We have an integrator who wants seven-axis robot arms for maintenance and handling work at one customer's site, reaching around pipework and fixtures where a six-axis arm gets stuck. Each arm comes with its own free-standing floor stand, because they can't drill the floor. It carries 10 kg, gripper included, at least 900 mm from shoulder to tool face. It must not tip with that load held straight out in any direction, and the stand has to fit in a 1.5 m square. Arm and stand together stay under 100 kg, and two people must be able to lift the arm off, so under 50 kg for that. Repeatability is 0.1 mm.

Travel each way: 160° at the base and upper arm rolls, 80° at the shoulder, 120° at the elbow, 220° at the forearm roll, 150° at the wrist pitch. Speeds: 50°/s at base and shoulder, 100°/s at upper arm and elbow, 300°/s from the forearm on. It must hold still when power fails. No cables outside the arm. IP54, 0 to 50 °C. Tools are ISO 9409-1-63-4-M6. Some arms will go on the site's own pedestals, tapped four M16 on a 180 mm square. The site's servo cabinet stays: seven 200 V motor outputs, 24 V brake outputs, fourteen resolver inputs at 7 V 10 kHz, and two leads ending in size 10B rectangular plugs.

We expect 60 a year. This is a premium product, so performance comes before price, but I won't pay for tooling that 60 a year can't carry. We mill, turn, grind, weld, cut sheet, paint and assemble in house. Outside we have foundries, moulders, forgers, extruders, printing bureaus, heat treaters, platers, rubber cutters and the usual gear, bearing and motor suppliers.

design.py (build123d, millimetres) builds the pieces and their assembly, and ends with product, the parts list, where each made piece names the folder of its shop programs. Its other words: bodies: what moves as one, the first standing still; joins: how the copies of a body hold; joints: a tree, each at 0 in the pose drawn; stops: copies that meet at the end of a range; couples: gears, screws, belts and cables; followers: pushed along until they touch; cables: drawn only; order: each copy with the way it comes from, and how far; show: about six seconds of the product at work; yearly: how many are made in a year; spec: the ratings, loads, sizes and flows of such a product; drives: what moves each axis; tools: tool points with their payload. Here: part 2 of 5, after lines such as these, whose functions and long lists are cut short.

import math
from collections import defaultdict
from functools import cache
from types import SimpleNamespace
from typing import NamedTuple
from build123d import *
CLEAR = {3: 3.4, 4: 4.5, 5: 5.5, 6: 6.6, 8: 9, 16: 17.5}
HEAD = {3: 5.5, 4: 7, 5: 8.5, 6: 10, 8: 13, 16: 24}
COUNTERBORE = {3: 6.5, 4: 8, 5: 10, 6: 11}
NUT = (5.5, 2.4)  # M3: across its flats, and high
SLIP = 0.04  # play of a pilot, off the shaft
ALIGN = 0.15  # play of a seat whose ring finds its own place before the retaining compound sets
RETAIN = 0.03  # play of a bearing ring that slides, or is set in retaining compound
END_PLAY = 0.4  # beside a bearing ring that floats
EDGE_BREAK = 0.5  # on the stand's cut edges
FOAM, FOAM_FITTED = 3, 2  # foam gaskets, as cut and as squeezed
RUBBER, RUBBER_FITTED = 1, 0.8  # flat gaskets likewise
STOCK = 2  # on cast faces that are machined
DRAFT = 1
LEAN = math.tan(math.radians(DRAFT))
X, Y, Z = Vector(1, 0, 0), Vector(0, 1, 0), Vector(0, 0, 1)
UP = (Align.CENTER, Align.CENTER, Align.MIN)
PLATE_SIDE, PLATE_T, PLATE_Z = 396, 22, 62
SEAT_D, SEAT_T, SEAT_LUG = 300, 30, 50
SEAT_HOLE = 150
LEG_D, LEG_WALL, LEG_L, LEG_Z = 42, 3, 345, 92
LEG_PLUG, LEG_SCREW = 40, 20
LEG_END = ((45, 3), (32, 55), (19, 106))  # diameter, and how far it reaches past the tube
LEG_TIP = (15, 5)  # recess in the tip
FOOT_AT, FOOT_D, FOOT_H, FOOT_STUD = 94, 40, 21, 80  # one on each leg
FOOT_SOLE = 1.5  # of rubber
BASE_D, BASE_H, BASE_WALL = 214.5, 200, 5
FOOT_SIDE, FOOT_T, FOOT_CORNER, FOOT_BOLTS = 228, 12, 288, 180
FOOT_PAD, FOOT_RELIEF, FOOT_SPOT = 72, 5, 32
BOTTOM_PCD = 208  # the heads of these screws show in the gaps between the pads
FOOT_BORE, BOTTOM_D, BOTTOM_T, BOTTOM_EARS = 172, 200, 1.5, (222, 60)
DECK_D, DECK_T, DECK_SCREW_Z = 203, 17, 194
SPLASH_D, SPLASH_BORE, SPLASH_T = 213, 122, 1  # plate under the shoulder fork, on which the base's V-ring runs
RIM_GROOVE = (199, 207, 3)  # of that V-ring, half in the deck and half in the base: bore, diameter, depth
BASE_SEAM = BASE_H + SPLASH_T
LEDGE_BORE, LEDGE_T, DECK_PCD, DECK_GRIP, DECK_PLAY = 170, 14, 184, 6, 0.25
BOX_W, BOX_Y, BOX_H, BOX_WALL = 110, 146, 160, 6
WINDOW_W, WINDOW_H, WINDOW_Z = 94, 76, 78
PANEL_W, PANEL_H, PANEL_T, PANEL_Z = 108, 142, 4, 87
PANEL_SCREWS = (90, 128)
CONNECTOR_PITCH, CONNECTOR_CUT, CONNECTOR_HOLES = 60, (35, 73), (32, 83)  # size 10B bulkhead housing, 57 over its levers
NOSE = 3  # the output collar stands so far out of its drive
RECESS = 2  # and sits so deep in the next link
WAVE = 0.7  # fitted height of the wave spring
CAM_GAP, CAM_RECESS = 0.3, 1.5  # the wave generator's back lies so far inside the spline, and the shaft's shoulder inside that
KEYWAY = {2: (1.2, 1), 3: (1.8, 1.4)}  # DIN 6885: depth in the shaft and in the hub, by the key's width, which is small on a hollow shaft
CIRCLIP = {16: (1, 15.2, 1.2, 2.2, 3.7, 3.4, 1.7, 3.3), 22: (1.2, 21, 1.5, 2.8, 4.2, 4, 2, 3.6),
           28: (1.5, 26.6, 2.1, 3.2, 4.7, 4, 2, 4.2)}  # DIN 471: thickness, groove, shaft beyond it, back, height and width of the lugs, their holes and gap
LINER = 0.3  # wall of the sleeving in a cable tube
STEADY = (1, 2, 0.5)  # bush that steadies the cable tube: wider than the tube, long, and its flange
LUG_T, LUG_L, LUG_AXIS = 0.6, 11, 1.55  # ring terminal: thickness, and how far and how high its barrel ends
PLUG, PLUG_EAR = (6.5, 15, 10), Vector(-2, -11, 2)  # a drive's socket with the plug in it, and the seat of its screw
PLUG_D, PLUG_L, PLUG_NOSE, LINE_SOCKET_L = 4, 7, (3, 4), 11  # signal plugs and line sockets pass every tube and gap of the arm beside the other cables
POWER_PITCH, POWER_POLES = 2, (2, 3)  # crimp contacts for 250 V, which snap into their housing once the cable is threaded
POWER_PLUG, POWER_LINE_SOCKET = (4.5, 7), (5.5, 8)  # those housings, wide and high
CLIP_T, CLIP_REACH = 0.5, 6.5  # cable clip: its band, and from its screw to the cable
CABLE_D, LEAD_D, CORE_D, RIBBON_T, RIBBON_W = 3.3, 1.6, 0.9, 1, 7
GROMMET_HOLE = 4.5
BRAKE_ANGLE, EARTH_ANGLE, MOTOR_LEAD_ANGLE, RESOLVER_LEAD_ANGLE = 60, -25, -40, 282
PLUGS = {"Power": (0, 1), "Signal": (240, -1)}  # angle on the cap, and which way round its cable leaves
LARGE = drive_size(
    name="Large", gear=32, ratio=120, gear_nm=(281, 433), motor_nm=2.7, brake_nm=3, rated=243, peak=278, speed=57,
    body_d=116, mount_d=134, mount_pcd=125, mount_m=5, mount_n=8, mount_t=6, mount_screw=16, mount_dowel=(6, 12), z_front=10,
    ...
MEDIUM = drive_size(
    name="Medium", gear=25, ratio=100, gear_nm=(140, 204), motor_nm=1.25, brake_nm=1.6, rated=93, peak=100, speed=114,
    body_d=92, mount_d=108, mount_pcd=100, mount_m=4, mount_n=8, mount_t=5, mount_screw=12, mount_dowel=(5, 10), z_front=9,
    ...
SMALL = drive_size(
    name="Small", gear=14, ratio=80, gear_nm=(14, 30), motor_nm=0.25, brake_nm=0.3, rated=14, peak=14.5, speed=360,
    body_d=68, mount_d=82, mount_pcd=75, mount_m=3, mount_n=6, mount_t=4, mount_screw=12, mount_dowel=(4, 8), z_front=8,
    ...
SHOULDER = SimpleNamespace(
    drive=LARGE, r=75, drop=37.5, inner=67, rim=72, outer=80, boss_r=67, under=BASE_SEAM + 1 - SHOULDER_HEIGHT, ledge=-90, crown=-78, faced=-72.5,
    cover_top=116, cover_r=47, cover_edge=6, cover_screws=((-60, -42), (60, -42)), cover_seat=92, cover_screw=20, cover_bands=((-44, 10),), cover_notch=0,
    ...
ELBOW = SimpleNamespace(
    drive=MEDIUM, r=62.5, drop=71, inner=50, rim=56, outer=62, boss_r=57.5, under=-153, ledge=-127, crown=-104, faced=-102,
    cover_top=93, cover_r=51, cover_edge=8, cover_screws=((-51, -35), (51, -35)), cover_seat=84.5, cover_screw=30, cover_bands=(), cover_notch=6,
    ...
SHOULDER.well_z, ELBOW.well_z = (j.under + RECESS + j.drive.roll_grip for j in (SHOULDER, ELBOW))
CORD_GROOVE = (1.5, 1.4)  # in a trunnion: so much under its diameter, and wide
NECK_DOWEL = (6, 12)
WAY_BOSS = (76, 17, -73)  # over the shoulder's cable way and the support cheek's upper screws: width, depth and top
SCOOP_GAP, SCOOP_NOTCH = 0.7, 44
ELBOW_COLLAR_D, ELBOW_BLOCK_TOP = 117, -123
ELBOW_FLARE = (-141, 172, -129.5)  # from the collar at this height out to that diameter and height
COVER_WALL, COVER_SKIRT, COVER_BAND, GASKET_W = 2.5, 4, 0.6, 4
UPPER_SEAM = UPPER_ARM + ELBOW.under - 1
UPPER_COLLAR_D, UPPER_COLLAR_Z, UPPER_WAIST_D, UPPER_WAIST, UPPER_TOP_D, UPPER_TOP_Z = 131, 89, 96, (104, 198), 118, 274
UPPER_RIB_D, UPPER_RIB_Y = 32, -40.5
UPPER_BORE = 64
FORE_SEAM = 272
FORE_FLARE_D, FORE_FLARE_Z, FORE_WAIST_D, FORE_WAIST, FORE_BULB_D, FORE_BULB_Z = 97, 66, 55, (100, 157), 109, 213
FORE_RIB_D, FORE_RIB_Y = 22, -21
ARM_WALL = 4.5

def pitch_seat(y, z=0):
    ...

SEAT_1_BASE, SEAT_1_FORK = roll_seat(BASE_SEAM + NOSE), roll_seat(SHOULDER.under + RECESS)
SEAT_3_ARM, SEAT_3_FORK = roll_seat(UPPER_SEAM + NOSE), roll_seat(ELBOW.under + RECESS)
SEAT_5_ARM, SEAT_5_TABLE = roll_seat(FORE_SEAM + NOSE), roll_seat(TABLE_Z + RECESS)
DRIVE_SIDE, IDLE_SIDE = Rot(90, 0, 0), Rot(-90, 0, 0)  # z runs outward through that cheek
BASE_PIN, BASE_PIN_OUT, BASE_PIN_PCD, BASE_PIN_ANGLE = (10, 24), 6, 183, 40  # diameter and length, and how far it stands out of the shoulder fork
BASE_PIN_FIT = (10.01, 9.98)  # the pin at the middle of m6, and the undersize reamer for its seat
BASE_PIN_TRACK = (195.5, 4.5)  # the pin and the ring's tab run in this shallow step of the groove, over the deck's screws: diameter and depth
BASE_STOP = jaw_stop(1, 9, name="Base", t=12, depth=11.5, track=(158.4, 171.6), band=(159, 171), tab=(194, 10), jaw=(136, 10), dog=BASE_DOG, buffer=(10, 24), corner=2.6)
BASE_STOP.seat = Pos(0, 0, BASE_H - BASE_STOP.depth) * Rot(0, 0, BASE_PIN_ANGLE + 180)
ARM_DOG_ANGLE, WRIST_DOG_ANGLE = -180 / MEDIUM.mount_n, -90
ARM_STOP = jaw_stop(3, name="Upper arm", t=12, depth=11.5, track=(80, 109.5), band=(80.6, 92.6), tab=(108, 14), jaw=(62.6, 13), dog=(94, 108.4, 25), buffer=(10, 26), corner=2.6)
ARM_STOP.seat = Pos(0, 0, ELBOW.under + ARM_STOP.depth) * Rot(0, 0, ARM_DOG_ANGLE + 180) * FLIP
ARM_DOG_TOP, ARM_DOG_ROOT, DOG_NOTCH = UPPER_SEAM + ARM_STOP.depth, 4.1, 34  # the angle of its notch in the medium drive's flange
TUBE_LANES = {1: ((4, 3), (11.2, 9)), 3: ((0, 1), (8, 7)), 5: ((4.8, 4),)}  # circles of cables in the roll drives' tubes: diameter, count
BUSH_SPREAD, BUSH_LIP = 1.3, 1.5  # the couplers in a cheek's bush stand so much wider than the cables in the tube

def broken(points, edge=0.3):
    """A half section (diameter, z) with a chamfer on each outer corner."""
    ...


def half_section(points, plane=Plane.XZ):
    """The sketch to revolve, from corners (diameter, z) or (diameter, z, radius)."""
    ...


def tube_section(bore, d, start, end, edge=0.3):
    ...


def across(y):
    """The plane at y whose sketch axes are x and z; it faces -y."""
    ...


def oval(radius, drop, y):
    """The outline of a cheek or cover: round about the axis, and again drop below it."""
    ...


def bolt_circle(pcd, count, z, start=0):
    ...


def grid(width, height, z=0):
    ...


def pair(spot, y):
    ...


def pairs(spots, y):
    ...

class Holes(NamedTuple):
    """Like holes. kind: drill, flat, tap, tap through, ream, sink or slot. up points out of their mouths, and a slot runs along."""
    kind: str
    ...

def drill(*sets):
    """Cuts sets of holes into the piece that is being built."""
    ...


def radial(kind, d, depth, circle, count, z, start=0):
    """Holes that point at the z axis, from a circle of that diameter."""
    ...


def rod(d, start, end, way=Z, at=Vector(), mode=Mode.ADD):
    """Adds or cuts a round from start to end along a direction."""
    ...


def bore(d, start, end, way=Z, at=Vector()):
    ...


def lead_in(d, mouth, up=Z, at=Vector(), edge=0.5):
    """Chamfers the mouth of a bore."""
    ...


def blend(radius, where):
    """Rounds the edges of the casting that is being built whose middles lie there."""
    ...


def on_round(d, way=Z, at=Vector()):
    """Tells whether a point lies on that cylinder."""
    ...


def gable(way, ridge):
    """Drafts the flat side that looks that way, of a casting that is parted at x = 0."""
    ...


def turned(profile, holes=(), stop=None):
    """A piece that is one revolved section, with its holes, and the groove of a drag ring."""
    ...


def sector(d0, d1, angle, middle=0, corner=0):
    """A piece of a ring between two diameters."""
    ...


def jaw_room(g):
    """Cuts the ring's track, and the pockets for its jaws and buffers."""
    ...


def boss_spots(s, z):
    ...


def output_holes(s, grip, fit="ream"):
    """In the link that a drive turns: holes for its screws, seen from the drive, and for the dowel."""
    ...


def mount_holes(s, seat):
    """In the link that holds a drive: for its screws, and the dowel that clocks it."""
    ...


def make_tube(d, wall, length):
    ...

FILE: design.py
# ---------------------------------------------------------------- the drives' bought parts
def make_circular_spline(s):
    holes = Holes("drill", CLEAR[s.spline_m], s.spline_w, bolt_circle(s.spline_pcd, s.spline_n, s.z_plate))
    return turned(tube_section(s.teeth_d + 0.2, s.spline_d, s.z_spline, s.z_plate, 0.5), [holes])


def make_flexspline(s):
    """Of the high-torque series, whose boss takes screws of that size."""
    d, wall, boss = s.teeth_d - 0.5, 0.012 * s.teeth_d, s.z_cup + s.boss_t
    floor = s.z_cup + 0.5
    profile = [(s.boss_bore, s.z_cup), (s.boss_d, s.z_cup), (s.boss_d, floor), (d - wall, floor, 3 * wall), (d - wall, s.z_spline - 1),
               (d, s.z_spline), (d, s.z_plate), (d - 3 * wall, s.z_plate), (d - 3 * wall, floor + wall, 2 * wall), (s.boss_d, floor + wall),
               (s.boss_d, boss), (s.boss_bore, boss)]
    return turned(profile, [Holes("drill", CLEAR[s.boss_m], s.boss_t, boss_spots(s, boss))])


def make_wave_generator(s):
    """Cam and flexible bearing, with its keyed hub inside the cup."""
    d, race, back, recess = 0.95 * s.teeth_d, 0.82 * s.teeth_d, s.z_plate - CAM_GAP, s.cam_bore + 5
    with BuildPart() as cam:
        revolve(half_section([(s.cam_bore, s.z_cam), (s.cam_hub[0], s.z_cam), (s.cam_hub[0], s.z_spline), (d, s.z_spline), (d, back), (race + 2, back), (race + 2, back - 1.5),
                              (race - 2, back - 1.5), (race - 2, back), (recess, back), (recess, s.z_shoulder), (s.cam_bore, s.z_shoulder)]), Axis.Z)
        with Locations((0, 0, s.z_cam)):
            Box(s.cam_bore / 2 + KEYWAY[s.key[0]][1], s.key[0], s.z_shoulder - s.z_cam, align=(Align.MIN, Align.CENTER, Align.MIN), mode=Mode.SUBTRACT)
    return cam.part


def make_race(size, outer):
    """A ring of a crossed roller or thin section bearing; the rollers or balls are the ridge on the inner one."""
    d, od, width = size
    pitch, half = (d + od) / 2 - 1, 0.26 * width
    edge, track = (od, pitch + 0.5) if outer else (d, pitch - 0.5)
    tip = pitch + 2 * half + (0.5 if outer else -0.5)
    return turned(broken([(edge, 0), (track, 0), (track, width / 2 - half), (tip, width / 2), (track, width / 2 + half), (track, width), (edge, width)], 0.4))


def make_ball_ring(size, outer):
    d, od, width = size
    split = d + 0.32 * (od - d)
    return turned(tube_section(split + 0.5, od, 0, width) if outer else tube_section(d, split, 0, width, 0.25))


def make_lip_seal(d, od, width):
    return turned([(od, 0), (od, width), (od - 2, width), (od - 2, 1), (d + 3, 1), (d + 1.4, width - 0.5), (d - 0.2, width - 1), (d + 1.6, 0)])


def make_v_ring(s):
    """Stretched over the cable tube; its lip is bent back by the rotor's nose at z = 0, and keeps the grease out of the rotor's bore."""
    d, (high, wide) = s.tube[0] - 0.1, s.v_ring
    hole = d - 0.2 * high
    return turned([(hole, -wide), (d + 1.6 * high, -wide), (d + 1.6 * high, -0.55 * wide), (d + 0.7 * high, -0.45 * wide), (d + 2 * high - 1, -0.3),
                   (d + 2 * high - 2.2, 0.5), (hole, -0.45 * wide)])


def make_steady_bush(s):
    d, (wall, length, flange) = s.tube[0], STEADY
    return turned([(d + 0.2, -flange), (d + 5, -flange), (d + 5, 0), (d + wall + 0.04, 0), (d + wall + 0.04, length - flange), (d + 0.2, length - flange)])


def make_liner(s, length):
    """Lines a cable tube from z = 0 on, and is flared over its mouth there."""
    d = s.tube[0] - 2 * s.tube[1] + 0.08
    hole = d - 2 * LINER
    return turned([(d, -length), (d, 0), (d + 0.8, 1), (d + 4, 2), (d + 4, 2 + LINER), (hole + 1, 1 + LINER), (hole, LINER / 2), (hole, -length)])


def make_o_ring(d, cord=1.5):
    with BuildPart() as ring:
        Torus((d + cord) / 2, cord / 2)
    return ring.part


def make_wave_spring(s):
    return turned(tube_section(s.ball[1] - 4, s.ball[1] - 0.4, 0, WAVE, 1))


def make_stator(s):
    with BuildPart() as stack:
        with BuildSketch():
            Circle(s.stator_d / 2)
            Circle(s.gap_d / 2, mode=Mode.SUBTRACT)
            with PolarLocations(s.gap_d / 2, 18):  # slot mouths
                Rectangle(2.4, 1.2, mode=Mode.SUBTRACT)
        extrude(amount=s.stack)
    return stack.part


def make_windings(s):
    with BuildPart() as coils:
        for low in (-s.winding, s.stack):
            revolve(half_section(tube_section(s.gap_d + 2.6, s.stator_d - 4, low, low + s.winding, 1)), Axis.Z)
    return coils.part


def make_magnet_ring(s):
    with BuildPart() as rotor:
        with BuildSketch(Plane.XY.offset(-2)):
            Circle(s.gap_d / 2 - 0.6)
            Circle(s.rotor_bore / 2, mode=Mode.SUBTRACT)
            with PolarLocations(s.gap_d / 2 - 0.6, 20):  # between the magnets
                Rectangle(3, 0.5, mode=Mode.SUBTRACT)
        extrude(amount=s.stack + 4)
    return rotor.part


def make_brake_body(s):
    """Friction plate, armature, springs and coil, closed round the disc."""
    hole, room = s.ball[0] + 4, s.brake_pcd - 6
    profile = [(hole, 0), (s.brake_d, 0), (s.brake_d, 4.5), (s.brake_d - 1, 4.5), (s.brake_d - 1, 6.5), (s.brake_d, 6.5), (s.brake_d, s.brake_l), (hole, s.brake_l),
               (hole, 4.5), (room, 4.5), (room, 1.5), (hole, 1.5)]
    return turned(profile, [Holes("drill", CLEAR[s.brake_m], s.brake_l, bolt_circle(s.brake_pcd, 3, s.brake_l, BRAKE_ANGLE))])


def make_brake_disc(s):
    """A steel disc with bonded linings, in one with its long hub."""
    with BuildPart() as disc:
        rod(s.brake_pcd - 7, 1.55, 4.45)
        rod(s.ball[0] + 3, 1.55, s.brake_l - 1.5)
        with BuildSketch():
            Circle(s.ball[0] / 2 - 0.48)
            Rectangle(s.flats + SLIP, s.ball[0], mode=Mode.INTERSECT)
        extrude(amount=s.brake_l, mode=Mode.SUBTRACT)
    return disc.part


def make_resolver_stator(s):
    return turned(tube_section(0.72 * s.resolver_d + 0.6, s.resolver_d, 0, s.resolver_w))


def make_resolver_rotor(s, hole):
    return turned(tube_section(hole, 0.72 * s.resolver_d, 1, s.resolver_w - 1))


def plug_nose(role, seat=Location(), mode=Mode.ADD):
    """Adds or cuts it; its flat, or its cut corner, is the key."""
    with BuildSketch(Plane(seat)) as nose:
        if role == "Power":
            Rectangle(*[poles * POWER_PITCH for poles in POWER_POLES])
            chamfer(nose.vertices().group_by(Axis.X)[-1].sort_by(Axis.Y)[-1], 0.6)
        else:
            Circle(PLUG_NOSE[0] / 2)
            split(bisect_by=Plane.YZ.offset(0.4 * PLUG_NOSE[0]), keep=Keep.BOTTOM)
    extrude(nose.sketch, amount=-PLUG_NOSE[1], mode=mode)


def make_plug(role):
    """Its cable leaves toward +z; a detent holds it in its socket. The signal plug is moulded on its cable."""
    with BuildPart() as plug:
        if role == "Power":
            Box(*POWER_PLUG, PLUG_L, align=UP)
        else:
            revolve(half_section(broken([(0, 0), (PLUG_D, 0), (PLUG_D, PLUG_L), (0, PLUG_L)])), Axis.Z)
        plug_nose(role)
    return plug.part


def make_line_socket(role):
    """The one for power has an ear for a screw."""
    with BuildPart() as shell:
        if role == "Power":
            Box(*POWER_LINE_SOCKET, LINE_SOCKET_L, align=(Align.CENTER, Align.CENTER, Align.MAX))
            with BuildSketch(across(-POWER_LINE_SOCKET[1] / 2)):
                with Locations((-CLIP_REACH, -LINE_SOCKET_L / 2)):
                    Circle(3)
                    Rectangle(CLIP_REACH, 6, align=(Align.MIN, Align.CENTER))
                    Circle(CLEAR[3] / 2, mode=Mode.SUBTRACT)
            extrude(amount=-PLUG_EAR.Z)
        else:
            revolve(half_section(broken([(0, -LINE_SOCKET_L), (PLUG_D, -LINE_SOCKET_L), (PLUG_D, 0), (0, 0)], 0.2)), Axis.Z)
        plug_nose(role, mode=Mode.SUBTRACT)
    return shell.part


def socket_mouth(hand):
    return Plane((0, hand * (PLUG[1] / 2 - PLUG_L), PLUG[2] / 2), x_dir=X, z_dir=Y * hand).location


def make_socket(role):
    """On a drive; it has an ear for a screw."""
    hand = PLUGS[role][1]
    with BuildPart() as block:
        with Locations((0, -hand * PLUG_L / 2, 0)):
            Box(PLUG[0], PLUG[1] - PLUG_L, PLUG[2], align=UP)
        with BuildSketch():
            with Locations((PLUG_EAR.X, hand * PLUG_EAR.Y)):
                Circle(3)
                with Locations((0.9, hand * 2.5)):
                    Rectangle(4, 3)
                Circle(CLEAR[3] / 2, mode=Mode.SUBTRACT)
        extrude(amount=PLUG_EAR.Z)
        plug_nose(role, socket_mouth(hand), Mode.SUBTRACT)
    return block.part


def make_cable_clip(m, d=CABLE_D):
    """Its doubled band lies under a screw's head; its loop grips a cable that runs along y."""
    at = Vector(CLIP_REACH, 0, d / 2 + CLIP_T)
    with BuildPart() as clip:
        with BuildSketch():
            Circle(HEAD[m] / 2)
            Rectangle(CLIP_REACH, HEAD[m], align=(Align.MIN, Align.CENTER))
            Circle(CLEAR[m] / 2, mode=Mode.SUBTRACT)
        extrude(amount=2 * CLIP_T)
        rod(d + 2 * CLIP_T - 0.1, -HEAD[m] / 2, HEAD[m] / 2, Y, at)
        bore(d - 0.06, -HEAD[m], HEAD[m], Y, at)
    return clip.part


# ---------------------------------------------------------------- standard parts
def socket(across_flats, top, depth):
    with BuildSketch(Plane.XY.offset(top)) as sketch:
        RegularPolygon(across_flats / 2, 6, major_radius=False)
    extrude(sketch.sketch, amount=-depth, mode=Mode.SUBTRACT)


def make_screw(standard, m, length):
    tip = [(m, 0.1 * m - length), (0.8 * m, -length), (0, -length)]
    head, top, key = {"ISO4762": ([(0.9 * HEAD[m], m), (HEAD[m], 0.9 * m), (HEAD[m], 0), (m, 0)], m, 0.8 * m),
                      "ISO7380": ([(0.8 * m, 0.55 * m), (1.5 * m, 0.36 * m), (1.9 * m - 0.9 * (m > 4), 0.1 * m), (1.9 * m - 0.9 * (m > 4), 0), (m, 0)], 0.55 * m, 0.63 * m),
                      "ISO10642": ([(2.24 * m, 0), (m, -0.62 * m)], 0, 0.63 * m),
                      "ISO4026": ([(m, 0)], 0, 0.5 * m)}[standard]
    with BuildPart() as screw:
        revolve(half_section([(0, top), *head, *tip]), Axis.Z)
        socket(key, top, 0.45 * m)
    return screw.part


def make_nut():
    with BuildPart() as nut:
        with BuildSketch():
            RegularPolygon(NUT[0] / 2, 6, major_radius=False)
            Circle(1.5, mode=Mode.SUBTRACT)
        extrude(amount=NUT[1])
    return nut.part


def make_dowel(d, length):
    return turned(broken([(0, 0), (d, 0), (d, length), (0, length)], 0.1 * d))


def make_pad(d, height):
    return turned([(0, 0), (d - 0.2, 0), (d - 0.2, height, 2), (0, height)])


def make_key(width, length):
    with BuildPart() as key:
        with BuildSketch():
            SlotOverall(length, width)
        extrude(amount=width)
    return key.part


def make_circlip(d):
    """Sprung into its groove, with its gap at -y."""
    t, groove, _, back, lug, wide, hole, gap = CIRCLIP[d]
    inner, aside = groove / 2, (gap + wide) / 2
    with BuildPart() as clip:
        with BuildSketch() as flat:
            with Locations((0, 0.2 * back)):
                Circle(inner + 0.8 * back)
            with Locations((-aside, -0.6 * inner), (aside, -0.6 * inner)):
                Rectangle(wide, inner + lug, align=(Align.CENTER, Align.MAX))
            Circle(inner + lug, mode=Mode.INTERSECT)
            Circle(inner, mode=Mode.SUBTRACT)
            Rectangle(gap, inner + 2 * lug, align=(Align.CENTER, Align.MAX), mode=Mode.SUBTRACT)
            fillet(flat.vertices(), 0.15 * back)
            down = math.sqrt((inner + lug - hole)**2 - aside**2)
            with Locations((-aside, -down), (aside, -down)):  # for the pliers
                Circle(hole / 2, mode=Mode.SUBTRACT)
        extrude(amount=t)
    return clip.part


def make_washer():
    return turned(tube_section(17, 30, 0, 3, 2))


def make_grommet():
    d = GROMMET_HOLE + 0.2
    return turned([(3, 0.8), (6.5, 0.8), (6.5, 0), (d, 0), (d, -2.5), (d - 0.6, -3), (3, -3)])


def tube_lanes(number):
    return [p for pcd, count in TUBE_LANES[number] for p in bolt_circle(pcd, count, 0, 45)]


def make_cable_bush(j):
    """Slit to each hole; it lines the way through the support cheek, and grips each power cable, and each signal plug with its line socket."""
    d, low, held = j.way_d + 0.2, BUSH_LIP - PLUG_L - LINE_SOCKET_L, {"Power": CABLE_D, "Signal": PLUG_D}
    return turned([(0, BUSH_LIP), (j.way_d + 3, BUSH_LIP), (j.way_d + 3, 0), (d, 0), (d, low + 1), (d - 1, low), (0, low)],
                  [Holes("drill", held[wire[1]] - 0.1, BUSH_LIP - low, [lane_in(j.roll, wire) * BUSH_SPREAD + Z * BUSH_LIP]) for wire in past(j.roll)])


def make_base_v_ring():
    """Stretched over the deck; the splash plate bends its lip back."""
    d, wide, deep = RIM_GROOVE
    top = deep + 1
    return turned([(d - 0.7, 0), (wide - 1, 0), (wide - 1, 1.5), (d + 2.6, 1.9), (wide - 0.6, top - 0.2), (wide - 1.4, top + 0.3), (d - 0.7, 2.2)])


def make_ring_terminal():
    with BuildPart() as lug:
        with BuildSketch():
            Circle(2.75)
            Rectangle(LUG_L - 1, 2.4, align=(Align.MIN, Align.CENTER))
            Circle(1.6, mode=Mode.SUBTRACT)
        extrude(amount=LUG_T)
        rod(3, LUG_L - 6, LUG_L, X, Z * LUG_AXIS)  # barrel
    return lug.part


def make_end_cap(d):
    return turned([(0, 0), (0, -1.5), (d - 3, -1.5), (d - 3, -5), (d - 0.6, -5), (d + 0.7, -4), (d + 0.7, -0.6), (d, 0)])


# ---------------------------------------------------------------- stand
def plate_outline():
    with BuildSketch() as outline:
        RectangleRounded(PLATE_SIDE, PLATE_SIDE, 3)
    return outline.sketch


def make_stand_plate():
    with BuildPart() as plate:
        extrude(plate_outline(), amount=PLATE_T)
        chamfer(plate.edges().filter_by(Plane.XY), EDGE_BREAK)
    return plate.part


def seat_outline():
    with BuildSketch() as outline:
        Circle(SEAT_D / 2)
        Rectangle(PLATE_SIDE, SEAT_LUG)
        Rectangle(SEAT_LUG, PLATE_SIDE)
        fillet([v for v in outline.vertices() if Vector(v).length < SEAT_D / 2 + 1], 6)
        fillet([v for v in outline.vertices() if Vector(v).length > PLATE_SIDE / 2], 1.5)  # the lugs' corners
        Circle(SEAT_HOLE / 2, mode=Mode.SUBTRACT)
    return outline.sketch


SEAT_HOLES = [Holes("tap through", 16, SEAT_T, grid(FOOT_BOLTS, FOOT_BOLTS, SEAT_T))]


def make_stand_seat():
    with BuildPart() as seat:
        extrude(seat_outline(), amount=SEAT_T)
        chamfer(seat.faces().sort_by()[-1].outer_wire().edges(), EDGE_BREAK)
        drill(*SEAT_HOLES)
    return seat.part


LEG_HOLES = [Holes("drill", CLEAR[6], LEG_WALL + 1, [Vector(LEG_D / 2, 0, LEG_L - LEG_SCREW)], X)]


def make_leg():
    with BuildPart() as leg:
        add(make_tube(LEG_D, LEG_WALL, LEG_L))
        drill(*LEG_HOLES)
    return leg.part


LEG_PLUG_D = LEG_D - 2 * LEG_WALL - 0.3
LEG_END_PROFILE = broken([(0, -LEG_PLUG), (LEG_PLUG_D, -LEG_PLUG), (LEG_PLUG_D, 0), (LEG_END[0][0], 0), LEG_END[0], (LEG_END[1][0], LEG_END[0][1]),
                          (LEG_END[1][0], LEG_END[1][1] - 4), (LEG_END[2][0], LEG_END[1][1]), LEG_END[2], (LEG_TIP[0], LEG_END[2][1]),
                          (LEG_TIP[0], LEG_END[2][1] - LEG_TIP[1]), (0, LEG_END[2][1] - LEG_TIP[1])], 0.8)
LEG_END_HOLES = [Holes("tap through", 8, LEG_END[2][0], [Vector(LEG_END[2][0] / 2, 0, FOOT_AT)], X),
                 Holes("tap", 6, 11, [Vector(LEG_PLUG_D / 2, 0, -LEG_SCREW)], X)]


def make_leg_end():
    return turned(LEG_END_PROFILE, LEG_END_HOLES)


def make_foot_stud():
    with BuildPart() as stud:
        revolve(half_section([(0, 9 - FOOT_H), (7, 9 - FOOT_H), (7, 0), (8, 0), (8, FOOT_STUD - 0.8), (6.4, FOOT_STUD), (0, FOOT_STUD)]), Axis.Z)
        with BuildSketch():
            RegularPolygon(5, 6, major_radius=False)
        extrude(amount=-5)
        with Locations((0, 0, 9 - FOOT_H)):
            Sphere(6)
    return stud.part


def make_foot_base():
    with BuildPart() as base:
        revolve(half_section([(0, FOOT_SOLE - FOOT_H), (FOOT_D, FOOT_SOLE - FOOT_H), (FOOT_D, 4.5 - FOOT_H, 2), (20, 9.5 - FOOT_H), (17, 12 - FOOT_H), (0, 12 - FOOT_H)]), Axis.Z)
        with Locations((0, 0, 9 - FOOT_H)):
            Sphere(6.02, mode=Mode.SUBTRACT)
    return base.part


def make_foot_sole():
    return turned([(0, -FOOT_H), (FOOT_D - 1, -FOOT_H), (FOOT_D - 1, FOOT_SOLE - FOOT_H), (0, FOOT_SOLE - FOOT_H)])


# ---------------------------------------------------------------- base
def base_outside():
    top, ridge = BASE_H + 2 * STOCK + 1, FOOT_T + FOOT_SIDE / 2 * LEAN + 0.2
    with BuildPart() as box:  # for the connectors
        with Locations((0, 0, FOOT_T - 2)):
            Box(BOX_W, BOX_Y + STOCK + 1.5, BOX_H - FOOT_T + 4, align=(Align.CENTER, Align.MIN, Align.MIN))
        gable(Z, BOX_H + 0.5)
        gable(-Z, -FOOT_T)
        gable(Y, BOX_Y + STOCK + 1)
        fillet([e for e in box.edges() if abs(e.center().X) > BOX_W / 2 - 1 and e.center().Z > BOX_H - 2], 4)
    with BuildPart() as body:
        with BuildSketch(Plane.XY.offset(-2 * STOCK - 1)):
            Rectangle(FOOT_SIDE, FOOT_SIDE + 4)
            Rectangle(FOOT_CORNER, FOOT_CORNER, rotation=45, mode=Mode.INTERSECT)
        extrude(amount=2 * FOOT_T)
        for way, far in ((Z, ridge), (Y, FOOT_SIDE / 2 + 1), (-Y, FOOT_SIDE / 2 + 1)):
            gable(way, far)
        revolve(half_section([(0, FOOT_T - 1), (BASE_D + 9, FOOT_T - 1), (BASE_D, FOOT_T + 3, 4), (BASE_D, top), (0, top)]), Axis.Z)
        add(box.part)
    return body.part


def base_room():
    """The core, with its prints above, below and through the window behind the connectors."""
    inner, rim, half, ledge = BASE_D - 2 * BASE_WALL, DECK_D - 2 * STOCK - 2, WINDOW_W / 2, BASE_H - DECK_T
    with BuildPart() as room:
        revolve(half_section([(0, -30), (FOOT_BORE, -30), (FOOT_BORE, FOOT_T - 1), (inner, FOOT_T - 1, 8), (inner, ledge - LEDGE_T - 12, 5),
                              (LEDGE_BORE, ledge - LEDGE_T), (LEDGE_BORE, ledge + STOCK), (rim, ledge + STOCK, 2), (rim, BASE_H + 30), (0, BASE_H + 30)]), Axis.Z)
        with BuildSketch(across(BOX_Y - 7)):
            with Locations((0, (BOX_H + FOOT_T) / 2)):
                RectangleRounded(BOX_W - 2 * BOX_WALL, BOX_H - FOOT_T - 2 * BOX_WALL, 5)
        extrude(amount=70)
        blend(3, lambda p: abs(p.Y - BOX_Y + 7) < 0.01)
        with BuildSketch(across(BOX_Y + 25)) as window:
            with Locations((0, WINDOW_Z)):
                Polygon((half, WINDOW_H / 2), (0, WINDOW_H / 2 + 1), (-half, WINDOW_H / 2), (-half, -WINDOW_H / 2), (0, -WINDOW_H / 2 - 1), (half, -WINDOW_H / 2), align=None)
            fillet([v for v in window.vertices() if abs(v.X) > 1], 6)
        extrude(amount=40)
    return room.part


PANEL_SEAT = Pos(0, BOX_Y + RUBBER_FITTED, PANEL_Z) * IDLE_SIDE
BOTTOM_SPOTS = bolt_circle(BOTTOM_PCD, 4, FOOT_RELIEF)
LEDGE_SPOTS, LEDGE_DOWEL = bolt_circle(DECK_PCD, 8, BASE_H - DECK_T, 22.5), bolt_circle(DECK_PCD, 1, BASE_H - DECK_T)
EARTH_SPOT = Vector(LEDGE_SPOTS[2].X, LEDGE_SPOTS[2].Y, FOOT_RELIEF)  # a driver reaches it through the ledge's hole
BASE_EARTH = Plane(EARTH_SPOT + Z * (FOOT_T - 1 - FOOT_RELIEF), x_dir=EARTH_SPOT.cross(Z), z_dir=Z).location
BASE_HOLES = [Holes("drill", CLEAR[16], FOOT_T + 2, grid(FOOT_BOLTS, FOOT_BOLTS), -Z), Holes("flat", FOOT_SPOT, 4, grid(FOOT_BOLTS, FOOT_BOLTS, FOOT_T + 4)),
              Holes("tap", 4, FOOT_T - FOOT_RELIEF, BOTTOM_SPOTS, -Z), Holes("tap through", 3, FOOT_T - FOOT_RELIEF - 1, [EARTH_SPOT], -Z),
              Holes("tap through", 6, LEDGE_T + 8, LEDGE_SPOTS), Holes("ream", 6, 6.2, LEDGE_DOWEL),
              Holes("tap through", 4, 12, grid(*PANEL_SCREWS, -RUBBER_FITTED)).on(PANEL_SEAT), *radial("tap through", 4, 7, BASE_D + 0.4, 8, DECK_SCREW_Z)]


def make_base():
    with BuildPart() as base:
        add(base_outside())
        add(base_room(), mode=Mode.SUBTRACT)
        split(bisect_by=Plane.XY.offset(BASE_H), keep=Keep.BOTTOM)
        split(bisect_by=Plane.XY, keep=Keep.TOP)
        split(bisect_by=across(BOX_Y), keep=Keep.TOP)
        Box(2 * FOOT_PAD, 2 * FOOT_SIDE, 2 * FOOT_RELIEF, mode=Mode.SUBTRACT)  # it stands on four pads
        Box(2 * FOOT_SIDE, 2 * FOOT_PAD, 2 * FOOT_RELIEF, mode=Mode.SUBTRACT)
        bore(DECK_D, BASE_H - DECK_T, BASE_H)
        bore(RIM_GROOVE[1], BASE_H - RIM_GROOVE[2], BASE_H)
        drill(*BASE_HOLES)
    return base.part


DECK_FLOOR, DECK_STEP = BASE_SEAM + NOSE - LARGE.z_mount, BASE_H - RIM_GROOVE[2]
DECK_PROFILE = broken([(LARGE.body_d, DECK_FLOOR - 15), (LARGE.mount_d + 4, DECK_FLOOR - 15), (LARGE.mount_d + 4, DECK_FLOOR - 10), (LEDGE_BORE - 4, BASE_H - DECK_T), (DECK_D - DECK_PLAY, BASE_H - DECK_T),
                       (DECK_D - DECK_PLAY, DECK_STEP), (RIM_GROOVE[0], DECK_STEP), (RIM_GROOVE[0], BASE_H), (LARGE.mount_d + 1, BASE_H), (LARGE.mount_d + 1, DECK_FLOOR), (LARGE.body_d, DECK_FLOOR)], 0.4)
DECK_WEB = DECK_T - BASE_PIN_TRACK[1]  # under the stop pin's track
DECK_SPOTS = [p + Z * DECK_WEB for p in LEDGE_SPOTS]
DECK_HOLES = [*mount_holes(LARGE, SEAT_1_BASE), Holes("flat", COUNTERBORE[6], DECK_WEB - DECK_GRIP, DECK_SPOTS), Holes("drill", CLEAR[6], DECK_WEB, DECK_SPOTS),
              Holes("ream", 6, DECK_WEB + 0.5, [LEDGE_DOWEL[0] + Z * DECK_WEB])]


def make_base_deck():
    with BuildPart() as deck:
        add(turned(DECK_PROFILE))
        jaw_room(BASE_STOP)
        with BuildSketch(Plane.XY.offset(BASE_H)):  # track of the stop pin
            Circle(BASE_PIN_TRACK[0] / 2)
            Circle(BASE_STOP.band[1] / 2, mode=Mode.SUBTRACT)
        extrude(amount=-BASE_PIN_TRACK[1], mode=Mode.SUBTRACT)
        drill(*DECK_HOLES)
    return deck.part


def bottom_outline():
    with BuildSketch() as outline:
        Circle(BOTTOM_D / 2)
        for turn in (0, 90):
            SlotOverall(*BOTTOM_EARS, rotation=turn)
        with PolarLocations(BOTTOM_PCD / 2, 4):
            Circle(CLEAR[4] / 2, mode=Mode.SUBTRACT)
    return outline.sketch


def make_bottom_plate():
    with BuildPart() as plate:
        extrude(bottom_outline(), amount=BOTTOM_T)
    return plate.part


def make_bottom_gasket():
    with BuildPart() as gasket:
        with BuildSketch():
            add(bottom_outline())
            Circle(FOOT_BORE / 2, mode=Mode.SUBTRACT)
        extrude(amount=RUBBER)
    return gasket.part


CONNECTOR_SPOTS = [Vector(side * CONNECTOR_PITCH / 2, PANEL_Z - WINDOW_Z, PANEL_T) for side in (-1, 1)]
PANEL_HOLES = [Holes("drill", CLEAR[4], PANEL_T, grid(*PANEL_SCREWS, PANEL_T)),
               Holes("tap through", 4, PANEL_T, [c + p for c in CONNECTOR_SPOTS for p in grid(*CONNECTOR_HOLES)])]


def panel_outline():
    with BuildSketch() as outline:
        RectangleRounded(PANEL_W, PANEL_H, 4)
        with Locations(*[(p.X, p.Y) for p in CONNECTOR_SPOTS]):
            RectangleRounded(*CONNECTOR_CUT, 3, mode=Mode.SUBTRACT)
    return outline.sketch


def make_connector_plate():
    with BuildPart() as plate:
        extrude(panel_outline(), amount=PANEL_T)
        drill(*PANEL_HOLES)
    return plate.part


def make_connector_gasket():
    with BuildPart() as gasket:
        with BuildSketch():
            RectangleRounded(PANEL_W, PANEL_H, 4)
            with Locations((0, PANEL_Z - WINDOW_Z)):
                RectangleRounded(WINDOW_W + 2, WINDOW_H + 2, 6, mode=Mode.SUBTRACT)
            with GridLocations(*PANEL_SCREWS, 2, 2):
                Circle(CLEAR[4] / 2, mode=Mode.SUBTRACT)
        extrude(amount=RUBBER)
    return gasket.part


def make_connector():
    """Bulkhead housing with its own gasket, its insert and two locking levers."""
    with BuildPart() as housing:
        with BuildSketch():
            RectangleRounded(43, 93, 5)
        extrude(amount=4)
        with BuildSketch(Plane.XY.offset(4)):
            RectangleRounded(43, 73, 4)
        extrude(amount=21)
        with BuildSketch(Plane.XY.offset(25)):
            RectangleRounded(36, 66, 3)
        extrude(amount=-8, mode=Mode.SUBTRACT)
        with BuildSketch():  # terminals of the insert
            RectangleRounded(30, 60, 2)
        extrude(amount=-10)
        with BuildSketch(Plane.YZ.offset(26.2)):
            Polygon((16, 10), (26, 8), (45, 19), (47, 27), (39, 27), (35, 34), (27, 34), (29, 28), (17, 21), align=None)
            mirror(about=Plane.YZ)
        levers = extrude(amount=2.3)
        mirror(levers, about=Plane.YZ)
        for side in (-1, 1):
            rod(6, -28.5, 28.5, X, Vector(0, side * 21, 13))  # pivot
            rod(5, -28.5, 28.5, X, Vector(0, side * 31.5, 31))  # grip
        drill(Holes("drill", CLEAR[4], 4, grid(*CONNECTOR_HOLES, 4)))
    return housing.part


# ---------------------------------------------------------------- forks of shoulder and elbow
def cheek_outline(j, y, half=None, gap=0):
    """The cheek, with a skirt down to the fork's ledge; with gap, the room for it."""
    with BuildSketch(across(y)) as outline:
        with Locations((0, -j.drop / 2)):
            SlotCenterToCenter(j.drop, 2 * (j.r + gap), rotation=90)
        with Locations((0, j.ledge - gap + 0.2)):
            Rectangle(2 * (half or j.r), -j.ledge + gap + (j.r + 20 if half else 0), align=(Align.CENTER, Align.MIN))
        if corners := [v for v in outline.vertices() if abs(v.Y - j.ledge) < 1 and abs(v.X) < j.r - 5]:
            fillet(corners, 6 - gap)
    return outline.sketch

def cheek_slab(j, foot):
    """The drive cheek as cast."""
    tall = j.r - foot
    with BuildPart() as slab:
        with BuildSketch(across(0)):
            Circle(j.r)
            Polygon((-j.r + 0.01, j.r * LEAN), (-j.r + foot * LEAN, foot), (j.r - foot * LEAN, foot), (j.r - 0.01, j.r * LEAN), align=None)
        extrude(amount=j.outer + 10)
        with BuildSketch(Plane.YZ):
            out, inside = -j.outer - 1.6, -j.inner + 1.6
            Polygon((out - tall * LEAN, foot), (inside + tall * LEAN, foot), (inside, j.r + 1), (out, j.r + 1), align=None)
        extrude(amount=j.r + 10, both=True, mode=Mode.INTERSECT)
        with Locations((0, 0, foot)):  # no wider than the base
            Cone(BASE_D / 2 - 0.5, BASE_D / 2 - 0.5 - (tall + 1) * LEAN, tall + 1, align=UP, mode=Mode.INTERSECT)
    return slab.part


def well(j, floor):
    """The well for the roll drive's screws and the cables' bend, as cast."""
    with BuildSketch(Plane.XY.offset(j.crown)) as mouth:
        Circle(j.well_d / 2 - STOCK)
    extrude(mouth.sketch, amount=floor - j.crown, taper=2 * DRAFT, mode=Mode.SUBTRACT)
    blend(3, lambda p: abs(p.Z - floor) < 0.01 and math.hypot(p.X, p.Y) < j.well_d / 2)


def fork_pocket(side):
    """The core of a pocket that lightens the shoulder fork, with its print."""
    with BuildPart() as core:
        with BuildSketch(Plane.XY.offset(SHOULDER.under - STOCK)) as mouth:
            with Locations((72 * side, 0)):
                SlotOverall(88, 46, rotation=90)
        extrude(amount=17, taper=8)
        fillet(core.faces().sort_by()[-1].edges(), 3)
        extrude(mouth.sketch, amount=-20, taper=8)
    return core.part


def shoulder_fork_casting():
    j = SHOULDER
    with BuildPart() as fork:
        revolve(half_section([(0, j.under - STOCK), (BASE_D + 0.6, j.under - STOCK), (BASE_D - 0.2, -92, 4), (96, j.crown), (0, j.crown)]), Axis.Z)
        add(cheek_slab(j, -94))
        blend(3, lambda p: abs(p.X) < 1 and -j.inner < p.Y < 7 - j.inner and j.ledge < p.Z < j.crown)  # root of the cheek
        with BuildSketch(Plane.XY.offset(-94)):  # seat of the support cheek
            with Locations((0, j.inner - 5)):
                RectangleRounded(2 * j.r, 16, 3)
        extrude(amount=94 + j.crown, taper=DRAFT)
        with BuildSketch(Plane.XY.offset(-94)):
            with Locations((0, j.inner + STOCK)):
                RectangleRounded(WAY_BOSS[0], WAY_BOSS[1] + STOCK, 3, align=(Align.CENTER, Align.MAX))
        extrude(amount=94 + WAY_BOSS[2], taper=DRAFT)
        well(j, j.well_z + STOCK)
    return fork.part


def elbow_fork_casting():
    j = ELBOW
    half, low, (start, wide, end) = j.r - j.ledge * LEAN, -j.inner - 3, ELBOW_FLARE
    with BuildPart() as flare:  # from the round collar to the square block
        with BuildSketch(Plane.XY.offset(j.ledge)):
            with Locations((0, -STOCK / 2)):
                Rectangle(2 * half - 0.1, 2 * j.rim + STOCK)
        extrude(amount=start - j.ledge, taper=1.5 * DRAFT)
        revolve(half_section([(0, start), (ELBOW_COLLAR_D - 1, start), (wide, end), (wide + 2, j.ledge), (0, j.ledge)]), Axis.Z, mode=Mode.INTERSECT)
    with BuildPart() as fork:
        with BuildSketch(across(j.inner + 4)):
            Polygon((-half + 0.05, j.ledge), (half - 0.05, j.ledge), (half - 0.3, ELBOW_BLOCK_TOP), (46, ELBOW_BLOCK_TOP + 2), (36, j.crown), (-36, j.crown),
                    (-46, ELBOW_BLOCK_TOP + 2), (-half + 0.3, ELBOW_BLOCK_TOP), align=None)
        extrude(amount=j.inner + 4 - low)
        split(bisect_by=Plane((0, j.inner + 3, j.ledge), z_dir=(0, 1, LEAN)), keep=Keep.BOTTOM)
        revolve(half_section([(0, j.under - STOCK), (ELBOW_COLLAR_D - 0.3, j.under - STOCK), (ELBOW_COLLAR_D + 0.8, j.ledge), (0, j.ledge)]), Axis.Z)
        add(flare.part)
        add(cheek_slab(j, j.ledge))
        blend(3, lambda p: abs(p.X) < j.r and -j.inner < p.Y < 6 - j.inner and ELBOW_BLOCK_TOP < p.Z < j.crown + 1)  # root of the cheek
        well(j, j.ledge + STOCK)
    return fork.part


def cover_holes(j, side):
    return Holes("tap", 4, min(j.outer - j.inner - 3.5, 9), [Vector(x, side * j.outer, z) for x, z in j.cover_screws], Y * side)


BASE_PIN_SPOT = bolt_circle(BASE_PIN_PCD, 1, SHOULDER.under, BASE_PIN_ANGLE)


def splash_outline():
    with BuildSketch() as outline:
        Circle(SPLASH_D / 2)
        Circle(SPLASH_BORE / 2, mode=Mode.SUBTRACT)
        with PolarLocations(BASE_PIN_PCD / 2, 1, BASE_PIN_ANGLE):
            Circle(BASE_PIN[0] / 2 + 0.3, mode=Mode.SUBTRACT)
    return outline.sketch


def make_splash_plate():
    """Bonded under the shoulder fork with sealant: it closes the scoops, and roofs the deck."""
    with BuildPart() as plate:
        extrude(splash_outline(), amount=SPLASH_T)
    return plate.part


def pad_spots(j, z):
    return [Vector(side * j.pad[2], 0, z) for side in (-1, 1)]


FIXING_HOLES = Holes("drill", CLEAR[6], 12, pad_spots(SHOULDER, SHOULDER.pad[3]))  # under the shoulder's pads: they bolt the fork to the mill's table


def fork_holes(j):
    s = j.drive
    below = SEAT_1_FORK if j is SHOULDER else SEAT_3_FORK
    stop = [Holes("ream", BASE_PIN_FIT[1], BASE_PIN[1] - BASE_PIN_OUT + 0.2, BASE_PIN_SPOT, -Z)] * (j is SHOULDER)
    return [*[h.on(below) for h in output_holes(s, s.roll_grip)], *[h.on(pitch_seat(j.inner + RECESS)) for h in output_holes(s, j.outer - j.inner - RECESS)],
            cover_holes(j, -1), Holes("tap", 6, 11, pairs(j.cheek_screws, j.inner), Y), Holes("ream", 5, 6.2, pair(j.cheek_dowels, j.inner), Y),
            Holes("drill", j.way_d, j.inner - j.well_d / 2 + 3, [Vector(0, j.inner, j.way_z)], Y), *stop, Holes("flat", j.pad[0], j.crown - j.pad[3], pad_spots(j, j.crown))]


def make_fork(j):
    s, room = j.drive, dict(half=j.r + 25, gap=SCOOP_GAP)
    with BuildPart() as fork:
        add(shoulder_fork_casting() if j is SHOULDER else elbow_fork_casting())
        split(bisect_by=Plane.XY.offset(j.under), keep=Keep.TOP)
        bore(s.collar_d, j.under, j.under + RECESS)
        lead_in(s.collar_d, -j.under, -Z)
        bore(s.tube[0], j.under, j.well_z + 1)
        bore(j.well_d, j.well_z, j.crown + 1)
        lead_in(j.well_d, j.crown)
        extrude(cheek_outline(j, -j.outer, **room), amount=40, mode=Mode.SUBTRACT)  # outside of the drive cheek
        extrude(cheek_outline(j, -j.rim, **room) - oval(j.boss_r, j.drop, -j.rim), amount=40, mode=Mode.SUBTRACT)  # rim for the cover
        with Locations((0, -j.inner, j.faced)):  # inside of the drive cheek
            Box(3 * j.r, 10, 4 * j.r, align=(Align.CENTER, Align.MIN, Align.MIN), mode=Mode.SUBTRACT)
        bore(s.collar_d, j.inner, j.inner + RECESS, -Y)
        lead_in(s.collar_d, -j.inner, Y)
        extrude(cheek_outline(j, j.inner, **room), amount=-45, mode=Mode.SUBTRACT)  # face for the support cheek
        if j is ELBOW:
            Box(2 * j.r, 4 * j.r, 6 * j.r, mode=Mode.INTERSECT)  # flush with the support cheek
            jaw_room(ARM_STOP)
        else:
            add([fork_pocket(-1), fork_pocket(1)], mode=Mode.SUBTRACT)
            for y in (-j.rim - 40, j.inner):  # no feather edge where the scoops break through
                with Locations((0, y, j.under)):
                    Box(SCOOP_NOTCH, 40 if y < 0 else 45, 8, align=(Align.CENTER, Align.MIN, Align.MIN), mode=Mode.SUBTRACT)
            drill(FIXING_HOLES)
        drill(*fork_holes(j))
    return fork.part


def support_cheek_holes(j):
    screws = pairs(j.cheek_screws, j.outer)
    dowels = [Holes(fit, 5, 6.2, [spot], -Y) for fit, spot in zip(("ream", "slot"), pair(j.cheek_dowels, j.inner))]
    return [Holes("flat", COUNTERBORE[6], j.outer - j.inner - 7, screws, Y), Holes("drill", CLEAR[6], j.outer - j.inner, screws, Y), cover_holes(j, 1),
            Holes("drill", j.way_d, j.outer - j.inner, [Vector(0, j.outer, j.way_z)], Y), *dowels,
            Holes("tap", 3, 6.5, [Vector(j.earth[0], j.outer, j.earth[1])], Y), Holes("tap through", 4, j.outer - j.inner, pair(j.cheek_jacks, j.inner), -Y)]


def make_support_cheek(j):
    """Screwed on after the drum."""
    with BuildPart() as cheek:
        extrude(cheek_outline(j, j.inner), amount=j.inner - j.rim)
        extrude(oval(j.boss_r, j.drop, j.rim), amount=j.rim - j.outer)
        bore(j.trunnion[1] + ALIGN, j.inner, j.inner + 0.5 + j.trunnion[2], Y)
        lead_in(j.trunnion[1] + ALIGN, -j.inner, -Y)
        bore(j.trunnion[1] - 4, j.inner, j.outer, Y)
        drill(*support_cheek_holes(j))
    return cheek.part


def cover_skin(j, wall):
    """Skirt, sloping side and flat face, on the plane of its rim."""
    rim, top = j.r - wall, j.cover_r + j.cover_edge * 0.3 - wall * 0.7
    side = [(0, -j.rim + bool(wall)), (2 * rim, -j.rim + bool(wall)), (2 * rim, -j.rim - COVER_SKIRT + wall * 0.3, 8 - wall),
            (2 * top, wall - j.cover_top, max(j.cover_edge - wall, 1)), (0, wall - j.cover_top)]
    with BuildPart() as skin:
        half = half_section(side, Plane.XY)
        revolve(half, -Axis.Y, 180)
        revolve(Pos(0, 0, -j.drop) * half, Axis((0, 0, -j.drop), Y), 180)
        extrude(half, amount=j.drop, dir=-Z)
        extrude(half.mirror(Plane.YZ), amount=j.drop, dir=-Z)
    return skin.part


def make_cover(j):
    with BuildPart() as cover:
        add(cover_skin(j, 0))
        add(cover_skin(j, COVER_WALL), mode=Mode.SUBTRACT)
        split(bisect_by=across(-j.rim - FOAM_FITTED), keep=Keep.TOP)  # the posts set the gasket's squeeze
        with BuildPart() as posts:
            for x, z in j.cover_screws:
                rod(11.5, j.outer, j.cover_top, -Y, Vector(x, 0, z))
            add(cover_skin(j, 1), mode=Mode.INTERSECT)
        for z, width in j.cover_bands:  # shallow, across the face
            with Locations((0, -j.cover_top, z)):
                Box(2 * j.r, 2 * COVER_BAND, width, mode=Mode.SUBTRACT)
        spots = [Vector(x, -j.cover_top, z) for x, z in j.cover_screws]
        drill(Holes("flat", 8, j.cover_top - j.cover_seat, spots, -Y), Holes("drill", CLEAR[4], j.cover_top - j.outer, spots, -Y))
        for spot in spots if j.cover_notch else ():  # the recess runs out through the steep side, and leaves no fin
            with Locations((math.copysign(j.r, spot.X), spot.Y, spot.Z)):
                Box(2 * (j.r - abs(spot.X)), j.cover_top - j.cover_seat, j.cover_notch, align=(Align.CENTER, Align.MIN, Align.CENTER), mode=Mode.SUBTRACT)
    return cover.part


def make_cover_gasket(j):
    with BuildPart() as gasket:
        with BuildSketch():
            with Locations((0, -j.drop / 2)):
                SlotCenterToCenter(j.drop, 2 * j.r - 0.4, rotation=90)
                SlotCenterToCenter(j.drop, 2 * (j.r - GASKET_W) - 0.4, rotation=90, mode=Mode.SUBTRACT)
        extrude(amount=FOAM)
    return gasket.part


# ---------------------------------------------------------------- drums
def drum_seat(j):
    """How far from the middle the drive's flange lies."""
    return j.inner + RECESS - j.drive.z_mount


def drum_outside(j):
    end, pin = j.inner - 1 + STOCK, j.trunnion[0] + 4 + STOCK
    waist = [(2 * j.drum_r, -j.waist_y - 1.5), (2 * j.waist_r, -j.waist_y), (2 * j.waist_r, j.waist_y), (2 * j.drum_r, j.waist_y + 1.5)] if j.waist_y else []
    with BuildPart() as drum:
        revolve(half_section([(0, -end - 1), (2 * j.drum_r, -end - 1), *waist, (2 * j.drum_r, end - 0.3), (pin, end + 1.7, 2.5), (pin, end + j.trunnion[2] + 2.5), (0, end + j.trunnion[2] + 2.5)],
                             Plane.XY), Axis.Y)
        rod(2 * j.neck_r, 0, j.neck_z + STOCK + 1)
        fillet(drum.edges().filter_by(GeomType.BSPLINE), 2.5)
    return drum.part


def drum_room(j):
    """The core, with its three prints."""
    s, seat = j.drive, -drum_seat(j)
    with BuildPart() as room:
        revolve(half_section([(0, -j.inner - 25), (s.body_d - 2 * STOCK, -j.inner - 25), (s.body_d - 2 * STOCK, seat + 14), (2 * j.room_r, seat + 22, 5),
                              (2 * j.room_r, j.inner - 10, 5), (j.trunnion_bore - 2 * STOCK, j.inner - 6), (j.trunnion_bore - 2 * STOCK, j.inner + 35), (0, j.inner + 35)], Plane.XY), Axis.Y)
        rod(j.neck_bore - 2 * STOCK, 0, j.neck_z + 25)
    return room.part


def neck_spots(j, z):
    return [p for turn in j.neck_pair for p in bolt_circle(j.neck_pcd, 4, z, 45 + turn)]


def neck_dowel_hole(j, up):
    return Holes("ream", NECK_DOWEL[0], NECK_DOWEL[1] / 2 + 0.2, [Vector(j.neck_dowel, 0, j.neck_z)], up)


def drum_holes(j):
    return [*mount_holes(j.drive, pitch_seat(j.inner + RECESS)), Holes(j.neck_tap[0], 6, j.neck_tap[1], neck_spots(j, j.neck_z)), neck_dowel_hole(j, Z)]


def trunnion_groove(j):
    """For the O-ring that seals the sliding inner ring and keeps it from creeping: its floor's diameter and its ends."""
    middle = j.inner + 0.5 + j.trunnion[2] / 2
    return j.trunnion[0] - CORD_GROOVE[0], middle - CORD_GROOVE[1] / 2, middle + CORD_GROOVE[1] / 2


def make_drum(j):
    s, end, pin, width, root = j.drive, j.inner - 1, j.trunnion[0] - RETAIN, j.trunnion[2], j.inner + 0.5 - END_PLAY
    with BuildPart() as drum:
        add(drum_outside(j))
        add(drum_room(j), mode=Mode.SUBTRACT)
        split(bisect_by=across(-end), keep=Keep.BOTTOM)
        split(bisect_by=Plane.XY.offset(j.neck_z), keep=Keep.BOTTOM)
        bore(s.mount_d + 1, drum_seat(j), end, -Y)
        bore(s.body_d, drum_seat(j) - 20, end, -Y)
        lead_in(s.body_d, drum_seat(j), -Y)
        top = j.inner + 0.5 + width
        revolve(half_section([(3 * j.r, end), (pin + 4, end), (pin + 4, root), (pin, root), (pin, top - 0.5), (pin - 1, top), (0, top), (0, top + 10), (3 * j.r, top + 10)],
                             Plane.XY), Axis.Y, mode=Mode.SUBTRACT)  # trunnion
        floor, *ends = trunnion_groove(j)
        revolve(half_section(tube_section(floor, pin + 2, *ends, 1), Plane.XY), Axis.Y, mode=Mode.SUBTRACT)
        bore(j.trunnion_bore, j.inner - 9, top, Y)
        bore(j.neck_bore, 30, j.neck_z)
        lead_in(j.neck_bore, j.neck_z)
        drill(*drum_holes(j))
    return drum.part


# ---------------------------------------------------------------- upper arm and forearm
def arm_ends(j, s, seam, foot_bore, foot_top, dog=None):
    """What the lathe leaves at both ends of an arm: spigot and bore below, the drive's seat above, and there the ring that a dog is milled from."""
    floor = seam + NOSE - s.z_mount
    foot = [(foot_bore, foot_top), (foot_bore, j.neck_z - 3), (j.neck_bore - SLIP - 1, j.neck_z - 3), (j.neck_bore - SLIP, j.neck_z - 2.5), (j.neck_bore - SLIP, j.neck_z), (150, j.neck_z)]
    rim = [(dog[0], floor), (dog[0], ARM_DOG_TOP), (dog[1], ARM_DOG_TOP), (dog[1], seam)] if dog else [(s.mount_d + 1, floor), (s.mount_d + 1, seam)]
    return foot, [(s.body_d, floor - 22), (s.body_d, floor - 0.5), (s.body_d + 1, floor), *rim, (150, seam)]


def turn_ends(foot, head):
    revolve(half_section([(0, foot[0][1]), *foot, (150, 0), (0, 0)]), Axis.Z, mode=Mode.SUBTRACT)
    revolve(half_section([(0, head[0][1]), *head, (150, head[-1][1] + 20), (0, head[-1][1] + 20)]), Axis.Z, mode=Mode.SUBTRACT)


def arm_holes(j, s, seat):
    return [Holes("drill", CLEAR[6], j.screw_z - j.neck_z, neck_spots(j, j.neck_z), -Z), neck_dowel_hole(j, -Z), *mount_holes(s, seat)]


def screw_pockets(j):
    """Cuts the seats of the screws' heads from the side. pocket: width, height, and how near it comes to the axis."""
    width, height, near = j.pocket
    for out in bolt_circle(2, 4, 0, 45):
        with BuildSketch(Plane(out * near + Z * (j.screw_z + height / 2), x_dir=Z.cross(out), z_dir=out)) as pocket:
            RectangleRounded(width, height, 2.5)
        extrude(pocket.sketch, amount=20, mode=Mode.SUBTRACT)


UPPER_ENDS = arm_ends(SHOULDER, MEDIUM, UPPER_SEAM, UPPER_BORE, SHOULDER.neck_z + 10, ARM_STOP.dog)
DOG_STEPS = ((UPPER_TOP_D + 2, UPPER_SEAM), (MEDIUM.mount_d + 1, UPPER_SEAM + NOSE - MEDIUM.z_mount))  # diameter and floor of what is cut away beside the dog
UPPER_HOLES = arm_holes(SHOULDER, MEDIUM, SEAT_3_ARM)


def upper_arm_outside():
    low, top = SHOULDER.neck_z - 3 - STOCK - 1, ARM_DOG_TOP + STOCK + 1
    with BuildPart() as arm:
        revolve(half_section([(0, low), (UPPER_COLLAR_D, low), (UPPER_COLLAR_D, UPPER_COLLAR_Z + 2, 8), (UPPER_WAIST_D + 2, UPPER_WAIST[0], 8), (UPPER_WAIST_D, UPPER_WAIST[1], 250),
                              (UPPER_TOP_D, UPPER_TOP_Z, 120), (UPPER_TOP_D, top), (0, top)]), Axis.Z)
        rod(UPPER_RIB_D, UPPER_COLLAR_Z - 4, UPPER_TOP_Z, at=Y * UPPER_RIB_Y)  # cable duct
        blend(12, lambda p: on_round(UPPER_RIB_D, at=Y * UPPER_RIB_Y)(p) and abs(p.X) > 1)
    return arm.part


def upper_arm_room():
    """The core, with its prints."""
    foot, waist, seat = UPPER_BORE - 2 * STOCK, UPPER_WAIST_D - 2 * ARM_WALL, MEDIUM.body_d - 2 * STOCK
    with BuildPart() as room:
        revolve(half_section([(0, 40), (foot, 40), (foot, SHOULDER.neck_z + 6), (waist + 2, SHOULDER.neck_z + 12, 5), (waist, UPPER_WAIST[1]),
                              (waist + 7, 224), (waist + 15, 256), (seat, 266), (seat, ARM_DOG_TOP + 35), (0, ARM_DOG_TOP + 35)]), Axis.Z)
        rod(UPPER_RIB_D - 2 * ARM_WALL, UPPER_COLLAR_Z, 250, at=Vector(0, UPPER_RIB_Y))
    return room.part


def beside_dog(d):
    """What is milled away round the upper arm's dog, out to that diameter."""
    with BuildSketch() as room:
        Circle(d / 2)
        add(sector(ARM_STOP.dog[0] - 0.6, d + 10, ARM_STOP.dog[2], ARM_DOG_ANGLE), mode=Mode.SUBTRACT)
        fillet([v for v in room.vertices() if on_round(d)(Vector(v))], ARM_DOG_ROOT)
    return room.sketch


def make_upper_arm():
    with BuildPart() as arm:
        add(upper_arm_outside())
        add(upper_arm_room(), mode=Mode.SUBTRACT)
        turn_ends(*UPPER_ENDS)
        for d, low in DOG_STEPS:
            extrude(Pos(0, 0, low) * beside_dog(d), amount=ARM_DOG_TOP - low, mode=Mode.SUBTRACT)
        screw_pockets(SHOULDER)
        drill(*UPPER_HOLES)
    return arm.part


FORE_ENDS = arm_ends(ELBOW, SMALL, FORE_SEAM, 52, ELBOW.neck_z + 20)
FORE_HOLES = arm_holes(ELBOW, SMALL, SEAT_5_ARM)


def forearm_outside():
    low, top = ELBOW.neck_z - 3 - STOCK - 1, FORE_SEAM + STOCK + 1
    with BuildPart() as arm:
        revolve(half_section([(0, low), (FORE_FLARE_D, low), (FORE_FLARE_D, FORE_FLARE_Z + 2, 12), (FORE_WAIST_D, FORE_WAIST[0], 35), (FORE_WAIST_D, FORE_WAIST[1], 35),
                              (FORE_BULB_D + 1, FORE_BULB_Z, 30), (FORE_BULB_D - 1, top), (0, top)]), Axis.Z)
        rod(FORE_RIB_D, 75, 180, at=Y * FORE_RIB_Y)  # cable duct
        blend(10, lambda p: on_round(FORE_RIB_D, at=Y * FORE_RIB_Y)(p) and abs(p.X) > 1)
    return arm.part
